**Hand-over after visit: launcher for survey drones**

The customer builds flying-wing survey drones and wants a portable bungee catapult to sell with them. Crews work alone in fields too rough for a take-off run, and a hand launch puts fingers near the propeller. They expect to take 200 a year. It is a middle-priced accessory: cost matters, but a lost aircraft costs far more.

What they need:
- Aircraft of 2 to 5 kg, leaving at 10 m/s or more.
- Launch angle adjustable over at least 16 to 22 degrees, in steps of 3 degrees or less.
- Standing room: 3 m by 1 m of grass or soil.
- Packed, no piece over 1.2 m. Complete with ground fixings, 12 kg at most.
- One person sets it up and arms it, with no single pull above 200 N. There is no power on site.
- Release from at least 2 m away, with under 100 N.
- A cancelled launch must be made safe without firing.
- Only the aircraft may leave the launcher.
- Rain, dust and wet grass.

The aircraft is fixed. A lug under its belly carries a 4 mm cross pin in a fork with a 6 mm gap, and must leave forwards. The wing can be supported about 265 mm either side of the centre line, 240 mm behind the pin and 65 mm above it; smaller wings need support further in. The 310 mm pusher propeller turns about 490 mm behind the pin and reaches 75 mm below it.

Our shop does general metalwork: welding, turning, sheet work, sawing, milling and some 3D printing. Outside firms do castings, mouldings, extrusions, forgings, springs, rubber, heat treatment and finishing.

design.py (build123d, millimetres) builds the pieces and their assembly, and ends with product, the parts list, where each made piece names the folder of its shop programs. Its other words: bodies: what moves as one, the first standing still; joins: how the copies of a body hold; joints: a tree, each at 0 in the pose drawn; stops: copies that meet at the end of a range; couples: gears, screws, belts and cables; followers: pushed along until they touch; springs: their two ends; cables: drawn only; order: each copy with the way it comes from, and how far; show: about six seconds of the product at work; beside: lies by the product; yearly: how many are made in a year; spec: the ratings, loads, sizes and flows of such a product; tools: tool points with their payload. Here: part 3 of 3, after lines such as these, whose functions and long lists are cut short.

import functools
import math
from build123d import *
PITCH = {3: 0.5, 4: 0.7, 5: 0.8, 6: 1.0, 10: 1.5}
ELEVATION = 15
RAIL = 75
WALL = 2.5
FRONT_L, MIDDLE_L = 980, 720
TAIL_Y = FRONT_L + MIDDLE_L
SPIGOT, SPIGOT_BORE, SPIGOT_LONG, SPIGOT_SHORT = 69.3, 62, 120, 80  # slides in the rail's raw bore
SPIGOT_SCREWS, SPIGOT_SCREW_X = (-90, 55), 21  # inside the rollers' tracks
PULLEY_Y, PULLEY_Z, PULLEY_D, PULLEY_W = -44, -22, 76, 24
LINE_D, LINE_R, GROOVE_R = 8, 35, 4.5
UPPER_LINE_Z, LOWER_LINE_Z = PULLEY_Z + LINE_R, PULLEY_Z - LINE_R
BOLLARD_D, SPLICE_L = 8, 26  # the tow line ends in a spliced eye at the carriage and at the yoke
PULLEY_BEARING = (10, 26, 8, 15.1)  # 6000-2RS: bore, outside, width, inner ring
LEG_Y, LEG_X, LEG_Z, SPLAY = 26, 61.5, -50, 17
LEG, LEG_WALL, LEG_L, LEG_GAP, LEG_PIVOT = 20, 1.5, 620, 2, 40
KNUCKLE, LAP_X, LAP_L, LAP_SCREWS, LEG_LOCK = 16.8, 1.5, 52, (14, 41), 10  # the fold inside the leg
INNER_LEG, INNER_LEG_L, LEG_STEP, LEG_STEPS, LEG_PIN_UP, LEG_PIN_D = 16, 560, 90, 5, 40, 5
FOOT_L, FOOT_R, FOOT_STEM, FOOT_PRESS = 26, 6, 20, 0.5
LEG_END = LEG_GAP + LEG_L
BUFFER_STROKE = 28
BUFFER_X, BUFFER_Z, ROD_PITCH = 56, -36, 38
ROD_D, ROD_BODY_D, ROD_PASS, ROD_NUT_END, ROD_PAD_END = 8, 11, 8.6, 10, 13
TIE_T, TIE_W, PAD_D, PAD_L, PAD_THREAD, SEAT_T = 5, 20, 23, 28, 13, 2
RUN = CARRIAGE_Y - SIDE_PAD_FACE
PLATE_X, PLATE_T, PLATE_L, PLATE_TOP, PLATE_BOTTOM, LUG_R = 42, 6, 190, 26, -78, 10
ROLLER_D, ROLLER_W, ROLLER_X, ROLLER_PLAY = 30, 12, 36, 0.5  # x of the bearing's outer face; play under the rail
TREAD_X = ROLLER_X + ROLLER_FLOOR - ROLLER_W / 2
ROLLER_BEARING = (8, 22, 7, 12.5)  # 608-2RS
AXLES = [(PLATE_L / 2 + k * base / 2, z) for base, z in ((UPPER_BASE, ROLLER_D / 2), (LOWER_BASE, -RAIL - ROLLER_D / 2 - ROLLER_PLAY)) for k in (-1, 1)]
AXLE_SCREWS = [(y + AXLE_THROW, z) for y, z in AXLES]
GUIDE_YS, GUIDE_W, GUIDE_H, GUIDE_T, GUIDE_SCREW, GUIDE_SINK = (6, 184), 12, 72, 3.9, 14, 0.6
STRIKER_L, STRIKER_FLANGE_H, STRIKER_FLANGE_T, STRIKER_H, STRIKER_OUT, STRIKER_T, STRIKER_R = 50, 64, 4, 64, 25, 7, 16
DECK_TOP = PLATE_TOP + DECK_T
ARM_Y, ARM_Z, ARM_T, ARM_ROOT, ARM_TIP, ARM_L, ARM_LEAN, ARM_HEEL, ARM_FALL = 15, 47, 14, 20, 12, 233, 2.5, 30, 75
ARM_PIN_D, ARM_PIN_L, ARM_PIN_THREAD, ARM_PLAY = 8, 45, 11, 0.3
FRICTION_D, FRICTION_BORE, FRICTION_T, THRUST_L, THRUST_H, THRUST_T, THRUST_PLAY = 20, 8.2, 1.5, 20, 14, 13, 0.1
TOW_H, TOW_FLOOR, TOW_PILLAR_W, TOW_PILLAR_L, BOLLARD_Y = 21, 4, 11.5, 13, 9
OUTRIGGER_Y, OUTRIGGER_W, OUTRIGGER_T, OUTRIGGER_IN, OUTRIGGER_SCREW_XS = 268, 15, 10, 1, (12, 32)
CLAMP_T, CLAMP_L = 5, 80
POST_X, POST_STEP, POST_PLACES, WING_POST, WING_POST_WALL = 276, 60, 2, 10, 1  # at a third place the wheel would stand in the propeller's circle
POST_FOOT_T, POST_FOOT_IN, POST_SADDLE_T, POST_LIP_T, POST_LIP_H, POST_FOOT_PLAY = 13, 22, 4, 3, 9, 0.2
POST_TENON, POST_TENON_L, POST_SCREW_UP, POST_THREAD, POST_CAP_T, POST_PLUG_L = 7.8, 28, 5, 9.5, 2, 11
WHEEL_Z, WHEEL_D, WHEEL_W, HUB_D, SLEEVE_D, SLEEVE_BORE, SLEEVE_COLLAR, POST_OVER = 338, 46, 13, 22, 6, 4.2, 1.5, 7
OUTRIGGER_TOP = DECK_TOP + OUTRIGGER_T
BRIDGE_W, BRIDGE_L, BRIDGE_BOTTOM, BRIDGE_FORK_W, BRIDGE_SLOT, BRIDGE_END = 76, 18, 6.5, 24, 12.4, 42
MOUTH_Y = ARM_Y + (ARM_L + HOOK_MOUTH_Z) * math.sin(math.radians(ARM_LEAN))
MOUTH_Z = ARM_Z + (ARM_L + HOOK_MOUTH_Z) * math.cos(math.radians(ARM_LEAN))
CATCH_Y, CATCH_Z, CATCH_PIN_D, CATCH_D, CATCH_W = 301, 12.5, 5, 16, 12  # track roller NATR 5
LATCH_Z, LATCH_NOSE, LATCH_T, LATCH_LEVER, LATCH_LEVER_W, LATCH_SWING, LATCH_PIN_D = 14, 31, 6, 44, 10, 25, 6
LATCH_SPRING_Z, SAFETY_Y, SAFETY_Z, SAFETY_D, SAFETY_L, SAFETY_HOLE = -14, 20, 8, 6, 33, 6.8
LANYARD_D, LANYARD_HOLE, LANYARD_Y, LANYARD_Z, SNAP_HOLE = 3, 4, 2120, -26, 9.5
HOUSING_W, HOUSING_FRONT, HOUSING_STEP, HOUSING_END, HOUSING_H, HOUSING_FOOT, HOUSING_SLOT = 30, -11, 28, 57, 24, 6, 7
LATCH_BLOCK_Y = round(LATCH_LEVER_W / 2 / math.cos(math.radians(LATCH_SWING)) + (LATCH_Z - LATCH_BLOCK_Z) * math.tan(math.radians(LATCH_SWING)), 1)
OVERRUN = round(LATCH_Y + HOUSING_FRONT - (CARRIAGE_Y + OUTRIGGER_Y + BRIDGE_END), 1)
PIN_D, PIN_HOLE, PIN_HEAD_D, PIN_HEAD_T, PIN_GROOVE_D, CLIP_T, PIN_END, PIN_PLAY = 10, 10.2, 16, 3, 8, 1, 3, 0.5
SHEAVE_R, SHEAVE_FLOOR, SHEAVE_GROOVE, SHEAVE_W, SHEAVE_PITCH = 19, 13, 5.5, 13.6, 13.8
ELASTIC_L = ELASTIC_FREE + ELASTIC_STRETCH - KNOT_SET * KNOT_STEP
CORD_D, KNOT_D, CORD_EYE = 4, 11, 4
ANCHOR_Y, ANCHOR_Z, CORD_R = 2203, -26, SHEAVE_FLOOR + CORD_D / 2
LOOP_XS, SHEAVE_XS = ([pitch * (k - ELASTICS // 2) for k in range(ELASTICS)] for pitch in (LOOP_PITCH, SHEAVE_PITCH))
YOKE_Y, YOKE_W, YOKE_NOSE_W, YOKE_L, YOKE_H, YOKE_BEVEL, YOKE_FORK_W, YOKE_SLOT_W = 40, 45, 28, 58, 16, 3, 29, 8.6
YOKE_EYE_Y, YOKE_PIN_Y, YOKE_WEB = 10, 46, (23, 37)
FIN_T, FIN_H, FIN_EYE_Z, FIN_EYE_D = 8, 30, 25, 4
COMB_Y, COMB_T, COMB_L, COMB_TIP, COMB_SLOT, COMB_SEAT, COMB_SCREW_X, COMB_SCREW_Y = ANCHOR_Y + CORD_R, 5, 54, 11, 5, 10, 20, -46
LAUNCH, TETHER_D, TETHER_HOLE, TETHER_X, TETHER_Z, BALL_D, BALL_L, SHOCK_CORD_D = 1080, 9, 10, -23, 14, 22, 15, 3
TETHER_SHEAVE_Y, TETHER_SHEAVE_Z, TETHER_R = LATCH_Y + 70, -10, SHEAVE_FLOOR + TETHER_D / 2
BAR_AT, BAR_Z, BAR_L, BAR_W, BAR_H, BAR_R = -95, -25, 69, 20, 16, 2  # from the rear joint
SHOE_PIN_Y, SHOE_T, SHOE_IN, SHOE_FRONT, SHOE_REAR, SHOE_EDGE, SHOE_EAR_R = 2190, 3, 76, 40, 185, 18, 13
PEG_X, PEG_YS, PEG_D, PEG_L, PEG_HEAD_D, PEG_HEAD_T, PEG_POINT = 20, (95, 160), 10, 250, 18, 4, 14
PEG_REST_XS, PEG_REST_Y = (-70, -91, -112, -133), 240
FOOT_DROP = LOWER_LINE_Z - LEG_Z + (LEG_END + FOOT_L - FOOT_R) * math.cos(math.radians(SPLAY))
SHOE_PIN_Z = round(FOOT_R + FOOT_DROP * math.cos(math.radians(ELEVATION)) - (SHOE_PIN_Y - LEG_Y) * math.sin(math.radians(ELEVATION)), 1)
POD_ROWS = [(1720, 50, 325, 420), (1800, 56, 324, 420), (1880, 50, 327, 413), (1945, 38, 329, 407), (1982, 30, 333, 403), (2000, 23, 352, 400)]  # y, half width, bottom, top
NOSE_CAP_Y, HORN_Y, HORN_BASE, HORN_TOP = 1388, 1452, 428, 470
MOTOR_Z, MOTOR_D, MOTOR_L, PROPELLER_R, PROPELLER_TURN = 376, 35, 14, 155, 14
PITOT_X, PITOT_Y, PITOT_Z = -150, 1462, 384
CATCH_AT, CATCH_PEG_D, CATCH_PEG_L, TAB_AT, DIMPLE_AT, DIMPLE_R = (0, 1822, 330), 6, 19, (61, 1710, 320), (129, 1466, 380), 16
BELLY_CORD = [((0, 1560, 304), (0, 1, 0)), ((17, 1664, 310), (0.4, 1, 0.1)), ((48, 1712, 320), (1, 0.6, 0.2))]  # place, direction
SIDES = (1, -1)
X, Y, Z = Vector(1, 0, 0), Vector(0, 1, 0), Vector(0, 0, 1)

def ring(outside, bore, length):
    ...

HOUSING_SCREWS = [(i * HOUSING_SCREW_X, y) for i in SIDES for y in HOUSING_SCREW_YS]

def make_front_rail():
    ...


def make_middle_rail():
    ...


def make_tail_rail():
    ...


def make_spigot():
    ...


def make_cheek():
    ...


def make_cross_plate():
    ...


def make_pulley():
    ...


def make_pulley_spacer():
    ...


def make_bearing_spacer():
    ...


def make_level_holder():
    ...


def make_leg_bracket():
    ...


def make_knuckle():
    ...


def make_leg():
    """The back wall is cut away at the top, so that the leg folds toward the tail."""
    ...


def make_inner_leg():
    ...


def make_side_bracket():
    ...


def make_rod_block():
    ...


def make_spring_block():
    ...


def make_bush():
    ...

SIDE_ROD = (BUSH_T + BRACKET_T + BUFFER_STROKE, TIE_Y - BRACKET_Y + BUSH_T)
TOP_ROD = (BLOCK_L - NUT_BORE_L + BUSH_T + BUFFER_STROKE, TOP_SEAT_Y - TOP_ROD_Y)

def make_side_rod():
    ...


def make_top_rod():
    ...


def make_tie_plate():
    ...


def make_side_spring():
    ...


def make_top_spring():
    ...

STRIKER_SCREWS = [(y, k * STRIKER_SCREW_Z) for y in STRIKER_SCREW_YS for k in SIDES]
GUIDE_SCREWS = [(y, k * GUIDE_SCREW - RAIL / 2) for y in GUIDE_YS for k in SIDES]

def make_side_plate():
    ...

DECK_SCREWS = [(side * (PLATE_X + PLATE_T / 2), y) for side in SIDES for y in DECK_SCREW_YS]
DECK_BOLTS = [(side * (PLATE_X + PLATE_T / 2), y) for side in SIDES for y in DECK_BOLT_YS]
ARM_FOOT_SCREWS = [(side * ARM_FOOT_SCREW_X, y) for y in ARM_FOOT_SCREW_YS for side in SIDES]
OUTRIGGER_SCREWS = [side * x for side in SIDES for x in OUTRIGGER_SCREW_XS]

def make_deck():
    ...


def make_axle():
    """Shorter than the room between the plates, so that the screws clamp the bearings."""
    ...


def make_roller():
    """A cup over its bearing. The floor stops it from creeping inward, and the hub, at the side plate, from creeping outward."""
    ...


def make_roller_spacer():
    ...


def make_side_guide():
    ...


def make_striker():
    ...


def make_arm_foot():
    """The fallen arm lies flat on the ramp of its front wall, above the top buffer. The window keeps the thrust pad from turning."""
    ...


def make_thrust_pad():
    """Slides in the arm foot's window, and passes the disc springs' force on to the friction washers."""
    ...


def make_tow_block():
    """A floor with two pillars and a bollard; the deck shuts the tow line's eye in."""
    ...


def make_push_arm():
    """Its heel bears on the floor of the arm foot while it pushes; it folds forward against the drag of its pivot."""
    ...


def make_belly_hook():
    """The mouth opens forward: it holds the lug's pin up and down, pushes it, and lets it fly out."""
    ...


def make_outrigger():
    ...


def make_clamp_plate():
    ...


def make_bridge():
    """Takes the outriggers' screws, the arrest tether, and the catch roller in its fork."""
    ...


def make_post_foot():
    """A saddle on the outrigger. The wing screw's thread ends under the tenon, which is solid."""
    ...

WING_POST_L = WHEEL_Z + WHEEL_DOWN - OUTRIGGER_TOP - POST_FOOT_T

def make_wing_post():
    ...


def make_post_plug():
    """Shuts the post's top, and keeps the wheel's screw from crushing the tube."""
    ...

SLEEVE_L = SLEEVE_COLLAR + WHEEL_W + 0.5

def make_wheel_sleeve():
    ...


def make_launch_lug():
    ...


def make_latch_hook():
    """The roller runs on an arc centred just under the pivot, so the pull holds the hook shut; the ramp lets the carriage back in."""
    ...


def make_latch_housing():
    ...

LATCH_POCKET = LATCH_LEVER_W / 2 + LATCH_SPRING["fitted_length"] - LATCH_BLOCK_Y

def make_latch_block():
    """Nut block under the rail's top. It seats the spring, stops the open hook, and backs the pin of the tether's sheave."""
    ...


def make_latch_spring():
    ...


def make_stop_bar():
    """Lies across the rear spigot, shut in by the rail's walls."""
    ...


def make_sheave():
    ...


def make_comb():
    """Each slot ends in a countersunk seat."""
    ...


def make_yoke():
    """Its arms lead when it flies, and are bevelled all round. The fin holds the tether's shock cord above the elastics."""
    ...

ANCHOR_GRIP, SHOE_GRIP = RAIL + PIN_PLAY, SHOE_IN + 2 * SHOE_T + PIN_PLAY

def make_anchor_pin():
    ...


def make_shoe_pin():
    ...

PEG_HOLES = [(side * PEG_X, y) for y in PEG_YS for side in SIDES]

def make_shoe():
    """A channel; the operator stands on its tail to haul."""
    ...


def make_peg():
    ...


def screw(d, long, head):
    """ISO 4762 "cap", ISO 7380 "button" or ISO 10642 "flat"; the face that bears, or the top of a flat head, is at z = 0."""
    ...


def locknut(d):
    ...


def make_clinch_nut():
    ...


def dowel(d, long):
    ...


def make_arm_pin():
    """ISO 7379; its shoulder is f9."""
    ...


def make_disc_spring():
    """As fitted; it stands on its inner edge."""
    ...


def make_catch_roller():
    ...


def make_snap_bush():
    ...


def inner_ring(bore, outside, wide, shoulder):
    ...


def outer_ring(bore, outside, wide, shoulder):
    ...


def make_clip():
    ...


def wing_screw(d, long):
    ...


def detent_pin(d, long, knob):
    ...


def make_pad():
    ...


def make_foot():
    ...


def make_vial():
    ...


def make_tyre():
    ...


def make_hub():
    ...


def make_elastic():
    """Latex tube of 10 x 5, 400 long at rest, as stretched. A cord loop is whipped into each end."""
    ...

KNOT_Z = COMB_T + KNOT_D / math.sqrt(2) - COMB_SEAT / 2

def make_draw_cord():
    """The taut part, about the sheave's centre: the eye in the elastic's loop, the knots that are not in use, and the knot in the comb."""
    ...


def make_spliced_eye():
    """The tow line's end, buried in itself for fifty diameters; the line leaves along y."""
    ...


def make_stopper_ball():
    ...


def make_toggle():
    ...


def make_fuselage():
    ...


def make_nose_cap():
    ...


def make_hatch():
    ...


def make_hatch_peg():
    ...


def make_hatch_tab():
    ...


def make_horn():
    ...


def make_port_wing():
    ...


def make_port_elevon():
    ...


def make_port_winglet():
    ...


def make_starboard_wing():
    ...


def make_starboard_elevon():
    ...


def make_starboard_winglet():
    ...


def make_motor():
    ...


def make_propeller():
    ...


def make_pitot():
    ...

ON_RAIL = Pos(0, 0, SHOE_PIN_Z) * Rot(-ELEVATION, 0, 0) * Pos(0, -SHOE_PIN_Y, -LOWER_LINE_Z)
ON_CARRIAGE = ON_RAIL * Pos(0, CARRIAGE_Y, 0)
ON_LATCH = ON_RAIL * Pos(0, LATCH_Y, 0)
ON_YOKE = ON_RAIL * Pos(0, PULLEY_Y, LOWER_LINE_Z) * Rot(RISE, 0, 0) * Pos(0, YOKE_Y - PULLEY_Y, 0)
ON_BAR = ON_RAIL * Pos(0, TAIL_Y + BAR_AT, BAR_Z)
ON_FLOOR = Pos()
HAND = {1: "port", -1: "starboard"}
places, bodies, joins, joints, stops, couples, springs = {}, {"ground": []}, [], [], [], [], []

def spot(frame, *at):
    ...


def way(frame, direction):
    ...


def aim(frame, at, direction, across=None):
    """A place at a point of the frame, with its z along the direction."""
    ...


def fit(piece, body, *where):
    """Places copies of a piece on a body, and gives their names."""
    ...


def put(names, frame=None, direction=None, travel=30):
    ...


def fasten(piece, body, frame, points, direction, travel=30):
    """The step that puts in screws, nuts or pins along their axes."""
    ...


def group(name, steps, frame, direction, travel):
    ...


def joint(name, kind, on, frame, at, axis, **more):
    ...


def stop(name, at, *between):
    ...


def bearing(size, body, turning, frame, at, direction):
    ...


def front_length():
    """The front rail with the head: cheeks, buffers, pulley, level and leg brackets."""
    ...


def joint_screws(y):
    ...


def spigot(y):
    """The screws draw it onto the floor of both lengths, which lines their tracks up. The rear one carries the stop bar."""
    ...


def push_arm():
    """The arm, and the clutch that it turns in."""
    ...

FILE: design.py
def carriage():
    on, name, outside = ON_CARRIAGE, "carriage", PLATE_X + PLATE_T
    steps = [put(fit("Deck", name, on * Pos(0, 0, PLATE_TOP))), put(fit("Arm foot", name, on), on, Z)]
    eye = fit("Spliced eye", name, aim(on, (0, BOLLARD_Y, UPPER_LINE_Z), Z, -X))
    steps += group("tow block", [put(fit("Tow block", name, on)), put(eye, on, Z)], on, -Z, 30)
    steps.append(fasten("Button screw M5x40", name, on, [(x, y, PLATE_TOP - TOW_H) for x, y in ARM_FOOT_SCREWS[:2]], -Z, 50))
    steps.append(fasten("Button screw M5x16", name, on, [(x, y, PLATE_TOP) for x, y in ARM_FOOT_SCREWS[2:]], -Z))
    for side in SIDES:
        out = X * side
        plate = [put(fit("Side plate", name, on * Pos(side * (PLATE_X + PLATE_T / 2), 0, 0)))]
        plate.append(put(fit("Side guide", name, *[aim(on, (side * PLATE_X, y, -RAIL / 2), -out, Z) for y in GUIDE_YS]), on, -out))
        plate.append(fasten("Flat screw M3x8", name, on, [(side * (PLATE_X - GUIDE_T + GUIDE_SINK), y, z) for y, z in GUIDE_SCREWS], -out))
        plate.append(put(fit("Striker", name, on * Pos(side * outside, 0, BUFFER_Z) * Rot(0, 90 - 90 * side, 0)), on, out))
        plate.append(fasten("Cap screw M3x10", name, on, [(side * (outside + STRIKER_FLANGE_T), y, BUFFER_Z + z) for y, z in STRIKER_SCREWS], out, 40))
        steps += group(f"{HAND[side]} plate", plate, on, -Z, 20)
        steps.append(fasten("Button screw M3x12", name, on, [(x, y, DECK_TOP) for x, y in DECK_SCREWS if x * side > 0], Z))
        steps.append(fasten("Cap screw M3x30", name, on, [(x, y, DECK_TOP) for x, y in DECK_BOLTS if x * side > 0], Z))
    for k, (y, z) in enumerate(AXLES):
        axle = [put(fit("Axle", name, aim(on, (0, y, z), X, Y)))]
        for side in SIDES:
            out, roller = X * side, f"{HAND[side]} roller {k + 1}"
            tyre = fit("Roller", roller, aim(on, (side * ROLLER_X, y, z), out, Y))
            rings = bearing(608, name, roller, on, (side * ROLLER_X, y, z), -out)
            joins.append([rings[1], tyre[0], "press"])
            axle += group(roller, [put(tyre), put(rings, on, -out)], on, out, 30)
            axle.append(fasten("Roller spacer", name, on, [(side * ROLLER_X, y, z)], out))
            joint(roller, "hinge", name, on, (side * TREAD_X, y, z), X)
            if z > 0:  # the lower rollers touch only when the thrust lifts the carriage's front
                couples.append({"follows": roller, "drive": name, "friction": True, "between": ["Middle rail-1", tyre[0]]})
        steps += group(f"axle {k + 1}", axle, on, -Z, 150)
        steps += [fasten("Cap screw M5x16", name, on, [(side * outside, *AXLE_SCREWS[k])], X * side) for side in SIDES]

    beam = on * Pos(0, OUTRIGGER_Y, 0)
    steps.append(put(fit("Bridge", name, beam), on, -Z))
    steps.append(fasten("Stopper ball", name, beam, [(TETHER_X, -BRIDGE_L / 2, TETHER_Z)], -Y, 15))
    steps.append(put(fit("Outrigger", name, *[beam * Pos(0, 0, DECK_TOP) * Rot(0, 0, turn) for turn in (0, 180)]), on, Z))
    steps.append(put(fit("Clamp plate", name, beam * Pos(0, 0, OUTRIGGER_TOP)), on, Z))
    steps.append(fasten("Cap screw M5x30", name, beam, [(x, 0, OUTRIGGER_TOP + CLAMP_T) for x in OUTRIGGER_SCREWS], Z, 40))
    for side in SIDES:
        out, wheel = X * side, f"{HAND[side]} wheel"
        post, root = beam * Pos(side * POST_X, 0, 0), OUTRIGGER_TOP + POST_FOOT_T
        inside, face = -side * WING_POST / 2, -side * (WING_POST / 2 + SLEEVE_COLLAR + 0.25)
        steps.append(put(fit("Post foot", name, post * Pos(0, 0, OUTRIGGER_TOP) * Rot(0, 0, 90 - 90 * side)), on, Z))
        steps.append(fasten("Wing screw M6x18", name, post, [(0, 0, DECK_TOP)], -Z))
        steps.append(put(fit("Wing post", name, post * Pos(0, 0, root)), on, Z, POST_TENON_L + 10))
        steps.append(put(fit("Post plug", name, aim(post, (0, 0, root + WING_POST_L), -Z, X)), on, Z))
        steps.append(fasten("Cap screw M3x8", name, post, [(-inside, 0, root + POST_SCREW_UP)], out))
        hub, tyre = fit("Wheel hub", wheel, aim(post, (face, 0, WHEEL_Z), -out)), fit("Wheel tyre", wheel, aim(post, (face, 0, WHEEL_Z), -out))
        steps.append(fasten("Wheel sleeve", name, post, [(inside, 0, WHEEL_Z)], -out))
        steps.append(put(hub + tyre, on, -out))
        steps.append(fasten("Washer M4", name, post, [(inside - side * SLEEVE_L, 0, WHEEL_Z)], -out))
        steps.append(fasten("Button screw M4x35", name, post, [(inside - side * (SLEEVE_L + 0.8), 0, WHEEL_Z)], -out, 50))
        steps.append(fasten("Locknut M4", name, post, [(-inside, 0, WHEEL_Z)], out))
        joint(wheel, "hinge", name, post, (face, 0, WHEEL_Z), X)

    steps += push_arm()
    joint(name, "slide", "rail", on, (0, PLATE_L / 2, 0), -Y, range=[-OVERRUN, STROKE], after={"safety pin": SAFETY_OUT, "latch": LATCH_SWING, "tether": LAUNCH},
          holds_by=["Latch hook-1", "Catch roller-1"])
    stop(name, -OVERRUN, "Bridge-1", "Latch housing-1")
    stop(name, STROKE, "Striker-1", "Buffer pad-1")
    return steps

def tail_length():
    """The tail rail with its latch, which is reached through the rail's open front end, and with the sheaves and the comb."""
    on = ON_LATCH
    steps = [put(fit("Tail rail", "rail", ON_RAIL * Pos(0, TAIL_Y, 0))), put(fit("Latch housing", "rail", on), on, Z), put(fit("Latch block", "rail", on), on, -Y, 200)]
    steps.append(fasten("Cap screw M5x16", "rail", on, [(x, y, HOUSING_FOOT) for x, y in HOUSING_SCREWS], Z))
    steps.append({"put": fit("Latch hook", "latch", on * Pos(0, 0, LATCH_Z)), "from": way(on, Z), "travel": 90})
    steps.append(put(fit("Latch pin", "rail", aim(on, (-HOUSING_W / 2, 0, LATCH_Z), X)), on, X, 60))
    joins.append(["Latch pin-1", "Latch housing-1", "press"])
    spring = fit("Latch spring", "rail", aim(on, (0, LATCH_LEVER_W / 2, LATCH_SPRING_Z), Y))
    steps.insert(4, put(spring, on, -Y, 200))
    steps += sheaves("tether sheave", [TETHER_X], TETHER_SHEAVE_Y, TETHER_SHEAVE_Z, Z)
    bush = fit("Snap bush", "rail", aim(ON_RAIL, (WALL - RAIL / 2, LANYARD_Y, LANYARD_Z), X))  # its flange lies inside, where the lanyard turns
    steps.append({"put": bush, "path": [way(ON_RAIL, X * 12), way(ON_RAIL, Y * 110)]})
    joins.append(["Snap bush-1", "Tail rail-1", "snap"])
    comb = ON_RAIL * Pos(0, COMB_Y, 0)
    steps += [put(fit("Comb", "rail", comb), comb, Z), fasten("Button screw M5x16", "rail", comb, [(k * COMB_SCREW_X, COMB_SCREW_Y, COMB_T) for k in SIDES], Z)]
    nuts = fit("Locknut M5", "rail", *[aim(comb, (k * COMB_SCREW_X, COMB_SCREW_Y, -WALL), -Z) for k in SIDES])
    steps.append({"put": nuts, "path": [way(comb, Z * -12), way(comb, Y * 70)]})
    steps += sheaves("sheave", SHEAVE_XS, ANCHOR_Y, ANCHOR_Z, Y)
    springs.append({"copy": spring[0], "from": ["latch", spot(on, 0, LATCH_LEVER_W / 2, LATCH_SPRING_Z)], "to": ["rail", spot(on, 0, LATCH_BLOCK_Y + LATCH_POCKET, LATCH_SPRING_Z)]})
    steps.append(fasten("Safety pin", "safety pin", on, [(HOUSING_W / 2, SAFETY_Y, SAFETY_Z)], X, 60))
    # a ball detent keeps the pin in until a hand pulls it
    joint("safety pin", "slide", "rail", on, (0, SAFETY_Y, SAFETY_Z), X, range=[0, SAFETY_OUT], comes_out=True, holds_by="hand")
    joint("latch", "hinge", "rail", on, (0, 0, LATCH_Z), X, range=[0, LATCH_SWING], after={"safety pin": SAFETY_OUT})
    stop("latch", 0, "Latch hook-1", "Tail rail-1")
    stop("latch", LATCH_SWING, "Latch hook-1", "Latch block-1")
    return steps


def clevis(piece, body, y, z, grip):
    pin = fasten(piece, body, ON_RAIL, [(grip / 2 - PIN_PLAY / 2, y, z)], X, grip + 20)
    clip = fit("Clip", body, aim(ON_RAIL, (-grip / 2 - PIN_PLAY / 2, y, z), -X, -Z))
    return [pin, put(clip, ON_RAIL, Z)]


def sheaves(name, xs, y, z, comes_from):
    steps = []
    for k, x in enumerate(xs, 1):
        body = f"{name} {k}" if len(xs) > 1 else name
        steps.append(put(fit("Sheave", body, aim(ON_RAIL, (x, y, z), X)), ON_RAIL, comes_from, 50))
        joint(body, "hinge", "rail", ON_RAIL, (x, y, z), X)
    return steps + clevis("Anchor pin", "rail", y, z, ANCHOR_GRIP)


def catch():
    on = ON_CARRIAGE * Pos(0, CATCH_Y, CATCH_Z)
    place = aim(on, (-CATCH_W / 2, 0, 0), X)
    steps = [put(fit("Catch roller inner ring", "carriage", place) + fit("Catch roller", "catch roller", place), on, Z)]
    steps.append(put(fit("Catch pin", "carriage", aim(on, (-BRIDGE_FORK_W / 2, 0, 0), X)), on, X, 40))
    joins.append(["Catch pin-1", "Bridge-1", "press"])
    joint("catch roller", "hinge", "carriage", on, (0, 0, 0), X)
    return steps


def runners():
    """The yoke and the tether's ball, which go into the front length before its spigot."""
    yoke = [put(fit("Yoke", "yoke", ON_YOKE)), put(fit("Spliced eye", "yoke", aim(ON_YOKE, (0, YOKE_EYE_Y, 0), X, Z)), ON_YOKE, -Y)]
    for piece, y, wide in (("Eye pin", YOKE_EYE_Y, YOKE_NOSE_W), ("Loop pin", YOKE_PIN_Y, YOKE_W)):
        yoke.append(put(fit(piece, "yoke", aim(ON_YOKE, (-wide / 2, y, 0), X)), ON_YOKE, X, 60))
        joins.append([f"{piece}-1", "Yoke-1", "press"])
    # the yoke and the ball have no guide: each hangs taut between two cords, and the yoke stops with the carriage
    joint("yoke", "slide", "rail", ON_YOKE, (0, 0, 0), Y, range=[-OVERRUN, STROKE], slack=True)
    couples.append({"follows": "yoke", "drive": "carriage", "ratio": 1, "cable": True})
    ball = fit("Stopper ball", "tether", aim(ON_BAR, (0, -BAR_W / 2 - LAUNCH, 0), -Y))
    joint("tether", "slide", "rail", ON_BAR, (0, -BAR_W / 2 - LAUNCH, 0), Y, range=[0, LAUNCH], slack=True)
    stop("tether", LAUNCH, ball[0], "Stop bar-1")
    return group("yoke", yoke, ON_RAIL, Y, FRONT_L) + [put(ball, ON_RAIL, Y, FRONT_L)]


def elastic_drive():
    """Each elastic is hitched to the yoke by its loop, and its cord is threaded over a sheave."""
    steps = []
    for k, (x, sheave_x) in enumerate(zip(LOOP_XS, SHEAVE_XS)):
        fan = Rot(0, 0, math.degrees(math.atan2(x - sheave_x, ANCHOR_Y - YOKE_Y - YOKE_PIN_Y)))
        line = ON_YOKE * Pos(x, YOKE_PIN_Y, 0) * fan
        elastic = fit("Elastic", "rail", aim(line, (0, 0, 0), Y, -X if k % 2 else X))
        cord = fit("Draw cord", "rail", ON_RAIL * Pos(sheave_x, ANCHOR_Y, ANCHOR_Z) * fan)
        steps += [{"put": cord, "in_place": "threaded"}, {"put": elastic, "in_place": "tied"}]
        springs.append({"copy": elastic[0], "from": ["yoke", spot(line, 0, 0, 0)], "to": ["rail", spot(line, 0, ELASTIC_L, 0)]})
    return steps


def leg(side):
    on, out = ON_RAIL * Pos(side * LEG_X, LEG_Y, LEG_Z) * Rot(0, -side * SPLAY, 0), X * side
    fold, slide, pin, lock = (f"{HAND[side]} {n}" for n in ("leg", "inner leg", "leg pin", "leg screw"))
    knuckle, tube = f"Knuckle-{SIDES.index(side) + 1}", fit("Leg", fold, on)
    steps = [put(tube, on, -Z, 60), fasten("Button screw M6x30", fold, on, [(side * LEG / 2, 0, -LEG_PIVOT)], out, 40)]
    steps.append(fasten("Locknut M6", fold, on, [(-side * LEG / 2, 0, -LEG_PIVOT)], -out, 12))
    steps.append(fasten("Wing screw M5x12", lock, on, [(0, -LEG / 2, -LEG_LOCK)], -Y))
    inner, foot = fit("Inner leg", slide, on * Pos(0, 0, -LEG_END)), fit("Foot", slide, on * Pos(0, 0, -LEG_END))
    joins.append([foot[0], inner[0], "press"])
    steps += group(slide, [put(inner), put(foot, on, -Z)], on, -Z, INNER_LEG_L + 10)
    steps.append(fasten("Leg pin", pin, on, [(0, LEG / 2, LEG_PIN_UP - LEG_END)], Y, 40))
    unscrewed = 14 * 360
    joint(lock, "screw", "rail", on, (0, -LEG / 2, -LEG_LOCK), -Y, pitch=PITCH[5], range=[0, unscrewed], comes_out=True)
    joint(fold, "hinge", "rail", on, (0, 0, -LEG_PIVOT), X, range=[0, 90], after={lock: unscrewed}, lifted=True, holds_by=[steps[3]["put"][0], tube[0]])
    stop(fold, 0, tube[0], knuckle)
    stop(fold, 90, tube[0], knuckle)
    # a ball detent keeps the pin in until a hand pulls it
    joint(pin, "slide", fold, on, (0, 0, LEG_PIN_UP - LEG_END), Y, range=[0, LEG_PIN_OUT], comes_out=True, holds_by="hand")
    joint(slide, "slide", fold, on, (0, 0, -LEG_END), -Z, range=[0, LEG_STEP * LEG_STEPS], after={pin: LEG_PIN_OUT}, lifted=True, comes_out=True, holds_by=[steps[-1]["put"][0], inner[0]])
    stop(slide, 0, foot[0], tube[0])
    return steps


def tail():
    steps = [put(fit("Shoe", "ground", ON_FLOOR), ON_FLOOR, -Z, 60), *clevis("Shoe pin", "ground", SHOE_PIN_Y, LOWER_LINE_Z, SHOE_GRIP)]
    slope = (PEG_HEAD_D - PEG_D) / 2 / (PEG_L - PEG_POINT)
    steps.append(put(fit("Peg", "ground", *[aim(ON_FLOOR, (x, PEG_REST_Y, PEG_HEAD_D / 2), (0, 1, slope)) for x in PEG_REST_XS]), ON_FLOOR, Z))
    # the rail's weight stands on both legs, whose pinned length sets the angle
    joints.insert(0, {"name": "elevation", "type": "hinge", "on": "ground", "moves": "rail", "at": [0, 0, SHOE_PIN_Z], "axis": [-1, 0, 0], "range": [0, 25 - ELEVATION], "holds_by": ["Leg pin-1", "Inner leg-1"]})
    return steps


def aircraft():
    name, mouth = "flight", ON_CARRIAGE * Pos(0, MOUTH_Y, MOUTH_Z)
    airframe = [copy for piece in AIRFRAME for copy in fit(piece, name, ON_RAIL)]
    airframe += fit("Horn", name, ON_RAIL * Pos(0, HORN_Y, HORN_BASE)) + fit("Pitot tube", name, aim(ON_RAIL, (PITOT_X, PITOT_Y, PITOT_Z), Y))
    airframe += fit("Aircraft motor", name, aim(ON_RAIL, (0, POD_ROWS[-1][0], MOTOR_Z), Y))
    airframe += fit("Propeller", "propeller", aim(ON_RAIL, (0, POD_ROWS[-1][0] + MOTOR_L, MOTOR_Z), Y, Z) * Rot(0, 0, PROPELLER_TURN))
    airframe += fit("Launch lug", name, mouth) + fit("Hatch peg", name, ON_RAIL * Pos(CATCH_AT)) + fit("Hatch tab", name, ON_RAIL * Pos(TAB_AT))
    # the aircraft only lies on the hook and the wheels, and leaves in free flight
    joint(name, "slide", "carriage", mouth, (0, 0, 0), Vector(0, -math.cos(CLIMB), math.sin(CLIMB)), range=[0, FLIGHT], comes_out=True, holds_by="load")
    joint("propeller", "hinge", name, ON_RAIL, (0, POD_ROWS[-1][0], MOTOR_Z), Y)
    return [put(airframe, mouth, -Y, 800)]


AIRFRAME = ("Fuselage", "Nose cap", "Hatch", "Port wing", "Starboard wing", "Port elevon", "Starboard elevon", "Port winglet", "Starboard winglet")
STROKE, SAFETY_OUT, LEG_PIN_OUT, FLIGHT, CLIMB = RUN + BUFFER_STROKE, 40, 30, 900, math.radians(1)
followers = []
order = front_length() + runners() + spigot(FRONT_L)
order += [put(fit("Middle rail", "rail", ON_RAIL * Pos(0, FRONT_L, 0)), ON_RAIL, Y, SPIGOT_SHORT + 10), joint_screws(FRONT_L + SPIGOT_SCREWS[1])]
order += spigot(TAIL_Y) + group("carriage", carriage(), ON_RAIL, Y, 320)
order += group("tail", tail_length(), ON_RAIL, Y, 130) + [joint_screws(TAIL_Y + SPIGOT_SCREWS[1])]
order += catch() + elastic_drive() + leg(1) + leg(-1) + tail() + aircraft()

TOGGLE_AT, CORD_TOGGLES = (-330, -60, 8), [(1.6 * x, 340 + 80 * (k % 2), 8) for k, x in enumerate(SHEAVE_XS)]
order.append(put(fit("Lanyard toggle", "ground", aim(ON_FLOOR, TOGGLE_AT, Y)), ON_FLOOR, Z))
order.append(put(fit("Cord toggle", "ground", *[aim(ON_FLOOR, at, Y) for at in CORD_TOGGLES]), ON_FLOOR, Z))


def copies(piece, shape):
    return [place * shape for place in places[piece]]


if __name__ == "__main__":
    assembly = Compound(children=[
        *copies("Front rail", make_front_rail()),  # Front rail
        *copies("Middle rail", make_middle_rail()),  # Middle rail
        *copies("Tail rail", make_tail_rail()),  # Tail rail
        *copies("Spigot", make_spigot()),  # Spigot
        *copies("Cheek", make_cheek()),  # Cheek
        *copies("Cross plate", make_cross_plate()),  # Cross plate
        *copies("Pulley", make_pulley()),  # Pulley
        *copies("Pulley spacer", make_pulley_spacer()),  # Pulley spacer
        *copies("Bearing spacer", make_bearing_spacer()),  # Bearing spacer
        *copies("Level holder", make_level_holder()),  # Level holder
        *copies("Leg bracket", make_leg_bracket()),  # Leg bracket
        *copies("Knuckle", make_knuckle()),  # Knuckle
        *copies("Leg", make_leg()),  # Leg
        *copies("Inner leg", make_inner_leg()),  # Inner leg
        *copies("Side bracket", make_side_bracket()),  # Side bracket
        *copies("Rod block", make_rod_block()),  # Rod block
        *copies("Spring block", make_spring_block()),  # Spring block
        *copies("Bush", make_bush()),  # Bush
        *copies("Side rod", make_side_rod()),  # Side rod
        *copies("Top rod", make_top_rod()),  # Top rod
        *copies("Tie plate", make_tie_plate()),  # Tie plate
        *copies("Side spring", make_side_spring()),  # Side spring
        *copies("Top spring", make_top_spring()),  # Top spring
        *copies("Side plate", make_side_plate()),  # Side plate
        *copies("Deck", make_deck()),  # Deck
        *copies("Axle", make_axle()),  # Axle
        *copies("Roller", make_roller()),  # Roller
        *copies("Roller spacer", make_roller_spacer()),  # Roller spacer
        *copies("Side guide", make_side_guide()),  # Side guide
        *copies("Striker", make_striker()),  # Striker
        *copies("Arm foot", make_arm_foot()),  # Arm foot
        *copies("Thrust pad", make_thrust_pad()),  # Thrust pad
        *copies("Tow block", make_tow_block()),  # Tow block
        *copies("Push arm", make_push_arm()),  # Push arm
        *copies("Belly hook", make_belly_hook()),  # Belly hook
        *copies("Outrigger", make_outrigger()),  # Outrigger
        *copies("Clamp plate", make_clamp_plate()),  # Clamp plate
        *copies("Bridge", make_bridge()),  # Bridge
        *copies("Post foot", make_post_foot()),  # Post foot
        *copies("Wing post", make_wing_post()),  # Wing post
        *copies("Post plug", make_post_plug()),  # Post plug
        *copies("Wheel sleeve", make_wheel_sleeve()),  # Wheel sleeve
        *copies("Latch hook", make_latch_hook()),  # Latch hook
        *copies("Latch housing", make_latch_housing()),  # Latch housing
        *copies("Latch block", make_latch_block()),  # Latch block
        *copies("Latch spring", make_latch_spring()),  # Latch spring
        *copies("Stop bar", make_stop_bar()),  # Stop bar
        *copies("Sheave", make_sheave()),  # Sheave
        *copies("Comb", make_comb()),  # Comb
        *copies("Yoke", make_yoke()),  # Yoke
        *copies("Anchor pin", make_anchor_pin()),  # Anchor pin
        *copies("Shoe pin", make_shoe_pin()),  # Shoe pin
        *copies("Shoe", make_shoe()),  # Shoe
        *copies("Peg", make_peg()),  # Peg
        *copies("Button screw M3x12", screw(3, 12, "button")),  # Button screw M3x12
        *copies("Button screw M4x6", screw(4, 6, "button")),  # Button screw M4x6
        *copies("Button screw M4x12", screw(4, 12, "button")),  # Button screw M4x12
        *copies("Button screw M4x20", screw(4, 20, "button")),  # Button screw M4x20
        *copies("Button screw M4x35", screw(4, 35, "button")),  # Button screw M4x35
        *copies("Button screw M5x16", screw(5, 16, "button")),  # Button screw M5x16
        *copies("Button screw M5x40", screw(5, 40, "button")),  # Button screw M5x40
        *copies("Button screw M6x30", screw(6, 30, "button")),  # Button screw M6x30
        *copies("Cap screw M3x8", screw(3, 8, "cap")),  # Cap screw M3x8
        *copies("Cap screw M3x10", screw(3, 10, "cap")),  # Cap screw M3x10
        *copies("Cap screw M3x12", screw(3, 12, "cap")),  # Cap screw M3x12
        *copies("Cap screw M3x20", screw(3, 20, "cap")),  # Cap screw M3x20
        *copies("Cap screw M3x30", screw(3, 30, "cap")),  # Cap screw M3x30
        *copies("Cap screw M4x12", screw(4, 12, "cap")),  # Cap screw M4x12
        *copies("Cap screw M5x16", screw(5, 16, "cap")),  # Cap screw M5x16
        *copies("Cap screw M5x30", screw(5, 30, "cap")),  # Cap screw M5x30
        *copies("Cap screw M10x85", screw(10, 85, "cap")),  # Cap screw M10x85
        *copies("Flat screw M3x8", screw(3, 8, "flat")),  # Flat screw M3x8
        *copies("Locknut M3", locknut(3)),  # Locknut M3
        *copies("Locknut M4", locknut(4)),  # Locknut M4
        *copies("Locknut M5", locknut(5)),  # Locknut M5
        *copies("Locknut M6", locknut(6)),  # Locknut M6
        *copies("Locknut M10", locknut(10)),  # Locknut M10
        *copies("Washer M4", ring(9, 4.3, 0.8)),  # Washer M4
        *copies("Washer M6", ring(12, 6.4, 1.6)),  # Washer M6
        *copies("Spring seat", ring(20, 6.4, SEAT_T)),  # Spring seat
        *copies("Clip", make_clip()),  # Clip
        *copies("Clinch nut M4", make_clinch_nut()),  # Clinch nut M4
        *copies("Arm pin", make_arm_pin()),  # Arm pin
        *copies("Disc spring", make_disc_spring()),  # Disc spring
        *copies("Friction washer", ring(FRICTION_D, FRICTION_BORE, FRICTION_T)),  # Friction washer
        *copies("Catch pin", dowel(CATCH_PIN_D, BRIDGE_FORK_W)),  # Catch pin
        *copies("Catch roller inner ring", ring(10, CATCH_PIN_D, CATCH_W)),  # Catch roller inner ring
        *copies("Catch roller", make_catch_roller()),  # Catch roller
        *copies("Eye pin", dowel(BOLLARD_D, YOKE_NOSE_W)),  # Eye pin
        *copies("Loop pin", dowel(BOLLARD_D, YOKE_W)),  # Loop pin
        *copies("Latch pin", dowel(LATCH_PIN_D, HOUSING_W)),  # Latch pin
        *copies("Bearing 6000 inner ring", inner_ring(*PULLEY_BEARING)),  # Bearing 6000 inner ring
        *copies("Bearing 6000 outer ring", outer_ring(*PULLEY_BEARING)),  # Bearing 6000 outer ring
        *copies("Bearing 608 inner ring", inner_ring(*ROLLER_BEARING)),  # Bearing 608 inner ring
        *copies("Bearing 608 outer ring", outer_ring(*ROLLER_BEARING)),  # Bearing 608 outer ring
        *copies("Wing screw M5x12", wing_screw(5, 12)),  # Wing screw M5x12
        *copies("Wing screw M6x18", wing_screw(6, 18)),  # Wing screw M6x18
        *copies("Leg pin", detent_pin(LEG_PIN_D, 27, 10)),  # Leg pin
        *copies("Safety pin", detent_pin(SAFETY_D, SAFETY_L, 14)),  # Safety pin
        *copies("Snap bush", make_snap_bush()),  # Snap bush
        *copies("Buffer pad", make_pad()),  # Buffer pad
        *copies("Foot", make_foot()),  # Foot
        *copies("Vial", make_vial()),  # Vial
        *copies("Wheel tyre", make_tyre()),  # Wheel tyre
        *copies("Wheel hub", make_hub()),  # Wheel hub
        *copies("Spliced eye", make_spliced_eye()),  # Spliced eye
        *copies("Stopper ball", make_stopper_ball()),  # Stopper ball
        *copies("Elastic", make_elastic()),  # Elastic
        *copies("Draw cord", make_draw_cord()),  # Draw cord
        *copies("Cord toggle", make_toggle()),  # Cord toggle
        *copies("Lanyard toggle", make_toggle()),  # Lanyard toggle
        *copies("Fuselage", make_fuselage()),  # Fuselage
        *copies("Nose cap", make_nose_cap()),  # Nose cap
        *copies("Hatch", make_hatch()),  # Hatch
        *copies("Hatch peg", make_hatch_peg()),  # Hatch peg
        *copies("Hatch tab", make_hatch_tab()),  # Hatch tab
        *copies("Port wing", make_port_wing()),  # Port wing
        *copies("Starboard wing", make_starboard_wing()),  # Starboard wing
        *copies("Port elevon", make_port_elevon()),  # Port elevon
        *copies("Starboard elevon", make_starboard_elevon()),  # Starboard elevon
        *copies("Port winglet", make_port_winglet()),  # Port winglet
        *copies("Starboard winglet", make_starboard_winglet()),  # Starboard winglet
        *copies("Launch lug", make_launch_lug()),  # Launch lug
        *copies("Horn", make_horn()),  # Horn
        *copies("Pitot tube", make_pitot()),  # Pitot tube
        *copies("Aircraft motor", make_motor()),  # Aircraft motor
        *copies("Propeller", make_propeller()),  # Propeller
    ])

SILVER, BLACK, STEEL, DARK_STEEL = "aluminium", "#202226 anodised", "stainless steel", "blackened steel"
AL, HARD_AL = "aluminium 6061-T6", "aluminium 7075-T6"
WHITE, RED = "#f2f2ee plastic", "#c8281c plastic"


def made(piece, material, finish, **more):
    return {piece: {"folder": piece.lower().replace(" ", "_"), "material": material, "finish": finish, **more}}


def bought(piece, name, finish, **more):
    return {piece: {"bought": name, "finish": finish, **more}}


def airframe(piece, finish, grams, material="foam"):
    return bought(piece, "flying-wing UAV, 1.5 m span, 3 kg", finish, prop=True, material=material, grams=grams)


def stud(d, start, end):
    return {"male": True, "d": d, "pitch": PITCH[d], "from": [0, 0, start], "to": [0, 0, end]}


def rod_threads(long):
    return [stud(6, -ROD_NUT_END, 0), stud(6, long, long + ROD_PAD_END)]


def leg_travel(rise):
    """How far the inner legs come out to lift the rail by so many degrees."""
    angle = math.radians(ELEVATION + rise)
    drop = (SHOE_PIN_Z - FOOT_R + (SHOE_PIN_Y - LEG_Y) * math.sin(angle)) / math.cos(angle)
    return round((drop - FOOT_DROP) / math.cos(math.radians(SPLAY)), 1)


def run(travel):
    paid = min(travel, LAUNCH)
    return {"carriage": travel, "pulley": round(math.degrees(travel / LINE_R)), "tether": paid, "tether sheave": round(math.degrees(paid / TETHER_R))}


def both(name, value):
    return {f"{hand} {name}": value for hand in HAND.values()}


def round_sheave(x, y, z, r, start):
    """Points of a cord that goes half round a wheel, from the angle start (0 is the top) on."""
    angles = [math.radians(start + a) for a in range(0, 181, 45)]
    return [["rail", spot(ON_RAIL, x, y - r * math.sin(a), z + r * math.cos(a)), way(ON_RAIL, Vector(0, -math.cos(a), -math.sin(a)))] for a in angles]


# No electrics: the launcher is driven by its elastics alone. Its cords are the tow line, the arrest tether with its shock cord, the draw cords and the release lanyard.
tow_line = [["carriage", spot(ON_CARRIAGE, 0, BOLLARD_Y - SPLICE_L, UPPER_LINE_Z), way(ON_RAIL, -Y)], *round_sheave(0, PULLEY_Y, PULLEY_Z, LINE_R, 0),
            ["yoke", spot(ON_YOKE, 0, YOKE_EYE_Y - SPLICE_L, 0), way(ON_YOKE, Y)]]
knot = ["tether", spot(ON_BAR, 0, -BAR_W / 2 - LAUNCH - BALL_L, 0), way(ON_RAIL, Y)]
shock_cord = [["yoke", spot(ON_YOKE, 0, YOKE_WEB[1] - 1, FIN_EYE_Z), way(ON_RAIL, Y)], knot]
tether = [knot, ["rail", spot(ON_BAR, 0, BAR_W / 2, 0), way(ON_RAIL, Y)], *round_sheave(TETHER_X, TETHER_SHEAVE_Y, TETHER_SHEAVE_Z, TETHER_R, 180)]
tether += [["carriage", spot(ON_CARRIAGE, TETHER_X, OUTRIGGER_Y + y, TETHER_Z), way(ON_RAIL, -Y)] for y in (BRIDGE_L / 2, -BRIDGE_L / 2 - BALL_L)]
# the draw cords' slack ends are 1.4 m long and carry the fourth knot, and the lanyard is 3 m long; all are drawn shorter
slack_ends = [[["rail", spot(ON_RAIL, x, COMB_Y, KNOT_Z + KNOT_D), way(ON_RAIL, Z)], ["rail", spot(ON_RAIL, x, COMB_Y + 30, KNOT_Z + KNOT_D + 25), [0, 1, 0]],
               ["ground", [x, SHOE_REAR, SHOE_EDGE], [0, 1, -0.4]], ["ground", [at[0], SHOE_REAR + 70, CORD_D / 2], [0, 1, 0]], ["ground", list(at), [0, 1, 0]]]
              for x, at in zip(SHEAVE_XS, CORD_TOGGLES)]
lanyard = [["latch", spot(ON_LATCH, 0, LATCH_LEVER_W / 2, LATCH_Z - LATCH_LEVER), way(ON_RAIL, Y)], ["rail", spot(ON_RAIL, 20 - RAIL / 2, LANYARD_Y - 14, LANYARD_Z), way(ON_RAIL, Y)],
           *[["rail", spot(ON_RAIL, x - RAIL / 2, LANYARD_Y, LANYARD_Z), [-1, 0, 0]] for x in (8, -6)],
           ["ground", [TOGGLE_AT[0] / 2, TOGGLE_AT[1], LANYARD_D / 2], [-1, 0, 0]], ["ground", list(TOGGLE_AT), [-1, 0, 0]]]
belly_cord = [["flight", spot(ON_RAIL, *at), way(ON_RAIL, Vector(*along))] for at, along in BELLY_CORD]

product = {
    "name": "Bungee catapult for flying-wing UAVs",
    "yearly": 200,
    "pieces": {
        **made("Front rail", AL, BLACK),
        **made("Middle rail", AL, BLACK),
        **made("Tail rail", AL, BLACK),
        **made("Spigot", AL, BLACK),
        **made("Cheek", AL, SILVER),
        **made("Cross plate", AL, BLACK),
        **made("Pulley", "PA6", "#e2d690 plastic"),
        **made("Pulley spacer", AL, SILVER),
        **made("Bearing spacer", AL, SILVER),
        **made("Level holder", AL, SILVER),
        **made("Leg bracket", AL, SILVER),
        **made("Knuckle", HARD_AL, SILVER),
        **made("Leg", AL, BLACK),
        **made("Inner leg", AL, BLACK),
        **made("Side bracket", AL, SILVER),
        **made("Rod block", AL, SILVER),
        **made("Spring block", AL, SILVER),
        **made("Bush", "acetal (POM)", "black plastic"),
        **made("Side rod", "stainless steel 303", STEEL, threads=rod_threads(SIDE_ROD[1])),
        **made("Top rod", "stainless steel 303", STEEL, threads=rod_threads(TOP_ROD[1])),
        **made("Tie plate", AL, SILVER),
        **made("Side spring", "spring steel", "black paint"),
        **made("Top spring", "spring steel", "black paint"),
        **made("Side plate", AL, SILVER),
        **made("Deck", HARD_AL, BLACK),
        **made("Axle", "stainless steel 303", DARK_STEEL),
        **made("Roller", "acetal (POM)", "black plastic"),
        **made("Roller spacer", AL, BLACK),
        **made("Side guide", "acetal (POM)", "black plastic"),
        **made("Striker", AL, SILVER),
        **made("Arm foot", HARD_AL, BLACK),
        **made("Thrust pad", HARD_AL, BLACK),
        **made("Tow block", AL, BLACK),
        **made("Push arm", HARD_AL, BLACK),
        **made("Belly hook", "stainless steel 420", STEEL),
        **made("Outrigger", HARD_AL, SILVER),
        **made("Clamp plate", AL, SILVER),
        **made("Bridge", AL, BLACK),
        **made("Post foot", HARD_AL, SILVER),
        **made("Wing post", AL, SILVER),
        **made("Post plug", AL, SILVER),
        **made("Wheel sleeve", "stainless steel 303", STEEL),
        **made("Latch hook", "stainless steel 420", STEEL),
        **made("Latch housing", AL, SILVER),
        **made("Latch block", AL, SILVER),
        **made("Latch spring", "stainless steel 304", STEEL),
        **made("Stop bar", AL, SILVER),
        **made("Sheave", "acetal (POM)", "black plastic"),
        **made("Comb", AL, BLACK),
        **made("Yoke", "acetal (POM)", "black plastic"),
        **made("Anchor pin", "stainless steel 303", STEEL),
        **made("Shoe pin", "stainless steel 303", STEEL),
        **made("Shoe", "aluminium 5052-H32", BLACK),
        **made("Peg", "steel C45", "black paint"),
        **bought("Button screw M3x12", "ISO7380 M3x12", DARK_STEEL),
        **bought("Button screw M4x6", "ISO7380 M4x6", DARK_STEEL),
        **bought("Button screw M4x12", "ISO7380 M4x12", STEEL),
        **bought("Button screw M4x20", "ISO7380 M4x20", STEEL),
        **bought("Button screw M4x35", "ISO7380 M4x35", STEEL),
        **bought("Button screw M5x16", "ISO7380 M5x16", DARK_STEEL),
        **bought("Button screw M5x40", "ISO7380 M5x40", DARK_STEEL),
        **bought("Button screw M6x30", "ISO7380 M6x30", DARK_STEEL),
        **bought("Cap screw M3x8", "ISO4762 M3x8", DARK_STEEL),
        **bought("Cap screw M3x10", "ISO4762 M3x10", DARK_STEEL),
        **bought("Cap screw M3x12", "ISO4762 M3x12", DARK_STEEL),
        **bought("Cap screw M3x20", "ISO4762 M3x20", DARK_STEEL),
        **bought("Cap screw M3x30", "ISO4762 M3x30", DARK_STEEL),
        **bought("Cap screw M4x12", "ISO4762 M4x12", DARK_STEEL),
        **bought("Cap screw M5x16", "ISO4762 M5x16", DARK_STEEL),
        **bought("Cap screw M5x30", "ISO4762 M5x30", STEEL),
        **bought("Cap screw M10x85", "ISO4762 M10x85", DARK_STEEL),
        **bought("Flat screw M3x8", "ISO10642 M3x8", DARK_STEEL),
        **bought("Locknut M3", "ISO10511 M3", STEEL),
        **bought("Locknut M4", "ISO10511 M4", STEEL),
        **bought("Locknut M5", "ISO7040 M5", STEEL),
        **bought("Locknut M6", "ISO7040 M6", DARK_STEEL),
        **bought("Locknut M10", "ISO7040 M10", STEEL),
        **bought("Washer M4", "ISO7089 M4", STEEL),
        **bought("Washer M6", "ISO7089 M6", DARK_STEEL),
        **bought("Spring seat", "large plain washer 6.4 x 20 x 2", DARK_STEEL, material="steel", grams=4),
        **bought("Clip", "DIN6799 8", STEEL),
        **bought("Clinch nut M4", "CLINCH M4", STEEL),
        **bought("Arm pin", "shoulder screw ISO 7379 8 x 45, M6", DARK_STEEL, material="steel", grams=25, threads=[stud(6, -ARM_PIN_L, -ARM_PIN_L - ARM_PIN_THREAD)]),
        **bought("Disc spring", "disc spring DIN 2093 18 x 8.2 x 1", DARK_STEEL, material="spring steel", grams=1.6),
        **bought("Friction washer", "fibre friction washer 8.2 x 20 x 1.5", "#3a2c22 plastic", material="phenolic laminate", grams=0.6),
        **bought("Catch pin", "ISO2338 5x24", STEEL),
        **bought("Catch roller inner ring", "needle track roller bearing NATR 5 PP, 5 x 16 x 12", STEEL, material="bearing steel 100Cr6", grams=5),
        **bought("Catch roller", "needle track roller bearing NATR 5 PP, 5 x 16 x 12", STEEL, material="bearing steel 100Cr6", grams=9),
        **bought("Eye pin", "ISO2338 8x28", STEEL),
        **bought("Loop pin", "ISO2338 8x45", STEEL),
        **bought("Latch pin", "ISO2338 6x30", STEEL),
        **bought("Bearing 6000 inner ring", "BEARING 6000", STEEL),
        **bought("Bearing 6000 outer ring", "BEARING 6000", STEEL),
        **bought("Bearing 608 inner ring", "BEARING 608", STEEL),
        **bought("Bearing 608 outer ring", "BEARING 608", DARK_STEEL),
        **bought("Wing screw M5x12", "wing screw DIN 316 M5x12", STEEL, material="stainless steel 304", grams=6, threads=[stud(5, 0, -12)]),

        **bought("Wing screw M6x18", "wing screw DIN 316 M6x18", STEEL, material="stainless steel 304", grams=9, threads=[stud(6, 0, -18)]),
        **bought("Leg pin", "ball detent pin 5 x 27", DARK_STEEL, material="steel", grams=7),
        **bought("Safety pin", "ball detent pin 6 x 33", STEEL, material="steel", grams=12),
        **bought("Snap bush", "nylon snap bush for a 9.5 mm hole", "black plastic", material="PA6", grams=0.4),
        **bought("Buffer pad", "polyurethane bumper 23 x 28 with M6 insert", "#d9d3b4 plastic", material="TPU", grams=17, threads=[{**stud(6, 0, PAD_THREAD), "male": False}]),
        **bought("Foot", "rubber tube foot for 16 mm square tube", "black rubber", material="rubber", grams=12),
        **bought("Vial", "spirit level vial 32 x 7 x 7", "#58b040 plastic", material="acrylic", grams=2),
        **bought("Wheel tyre", "model aircraft wheel 46 mm", "black rubber", material="rubber", grams=12),
        **bought("Wheel hub", "model aircraft wheel 46 mm", "grey plastic", material="PA6", grams=4),
        **bought("Spliced eye", "spliced eye of the 8 mm polyethylene tow line", "black rubber", material="fabric", grams=6),
        **bought("Stopper ball", "stopper ball 22 mm, knotted onto 9 mm rope", "black plastic", material="PA6", grams=5),
        **bought("Elastic", "latex bungee tube 10 x 5 x 400 with whipped cord loops", "black rubber", material="rubber NR", grams=27),
        **bought("Draw cord", "polyester cord 4 mm, with an eye and four stopper knots", "black rubber", material="fabric", grams=22),
        **bought("Cord toggle", "pull cord toggle 16 x 70", "black plastic", material="PP", grams=10),
        **bought("Lanyard toggle", "pull cord toggle 16 x 70", "black plastic", material="PP", grams=10),
        **airframe("Fuselage", WHITE, 2108),
        **airframe("Nose cap", RED, 20),
        **airframe("Hatch", RED, 20),
        **airframe("Hatch peg", "black plastic", 1, "ABS"),
        **airframe("Hatch tab", "black plastic", 1, "ABS"),
        **airframe("Port wing", WHITE, 290),
        **airframe("Starboard wing", WHITE, 290),
        **airframe("Port elevon", WHITE, 15),
        **airframe("Starboard elevon", WHITE, 15),
        **airframe("Port winglet", WHITE, 25),
        **airframe("Starboard winglet", WHITE, 25),
        **airframe("Launch lug", DARK_STEEL, 20, "steel"),
        **airframe("Horn", RED, 15, "ABS"),
        **airframe("Pitot tube", RED, 5, "ABS"),
        **airframe("Aircraft motor", DARK_STEEL, 130, "steel"),
        **airframe("Propeller", "#70767c plastic", 20, "PA6-GF30"),
    },
    "bodies": bodies,
    "joins": joins,
    "joints": joints,
    "stops": stops,
    "couples": couples,
    "followers": followers,
    "springs": springs,
    "cables": [{"d": LINE_D, "finish": "black rubber", "through": tow_line},  # polyethylene braid
               {"d": TETHER_D, "finish": "black rubber", "through": tether},  # dynamic nylon kernmantle
               {"d": SHOCK_CORD_D, "finish": "black rubber", "through": shock_cord},
               *[{"d": CORD_D, "finish": "black rubber", "through": end} for end in slack_ends],
               {"d": LANYARD_D, "finish": "black rubber", "through": lanyard},  # polyester
               {"d": 4, "finish": "black rubber", "through": belly_cord}],  # the aircraft's own
    "order": order,
    "beside": [f"Peg-{k + 1}" for k in range(len(PEG_HOLES))],
    "tools": [{"on": "Belly hook-1", "at": spot(ON_CARRIAGE, 0, MOUTH_Y, MOUTH_Z), "payload_kg": 5}],
    "show": [
        {"move": both("leg pin", LEG_PIN_OUT), "seconds": 0.2},
        {"move": {"elevation": 2.1, **both("inner leg", leg_travel(2.1))}, "seconds": 0.8},
        {"move": {**both("leg pin", 0), "safety pin": SAFETY_OUT}, "seconds": 0.5},
        {"move": {"latch": LATCH_SWING}, "seconds": 0.3},
        {"move": run(LAUNCH), "seconds": 1.5},
        {"move": {**run(LAUNCH + 120), "flight": 15}, "seconds": 0.2, "steady": True},
        {"move": {**run(RUN + 14), "flight": 170, "push arm": 28}, "seconds": 0.3, "steady": True},
        {"move": {**run(LAUNCH + 150), "flight": 560, "push arm": 68, "propeller": 720}, "seconds": 0.5, "steady": True},
        {"move": {**run(LAUNCH + 30), "flight": FLIGHT, "push arm": ARM_FALL, "latch": 0, "propeller": 2160}, "seconds": 1.0},
    ],
    "spec": {"grams": 10000,
             "loads": [{"on": "Belly hook-1", "newtons": 1100, "way": way(ON_RAIL, Y), "at": spot(ON_CARRIAGE, 0, MOUTH_Y, MOUTH_Z)},
                       {"on": "Pulley-1", "newtons": 1650, "way": way(ON_RAIL, Y), "at": spot(ON_RAIL, 0, PULLEY_Y - LINE_R, PULLEY_Z)},
                       {"on": "Comb-1", "newtons": 825, "way": way(ON_RAIL, -Z), "at": spot(ON_RAIL, SHEAVE_PITCH / 2, COMB_Y, COMB_T)},
                       {"on": "Stop bar-1", "newtons": 2300, "way": way(ON_RAIL, Y), "at": spot(ON_BAR, TETHER_HOLE / 2 + 2, -BAR_W / 2, 0)},
                       {"on": "Bridge-1", "newtons": 2300, "way": way(ON_RAIL, Y), "at": spot(ON_CARRIAGE, TETHER_X, OUTRIGGER_Y - BRIDGE_L / 2, TETHER_Z)}]},
}
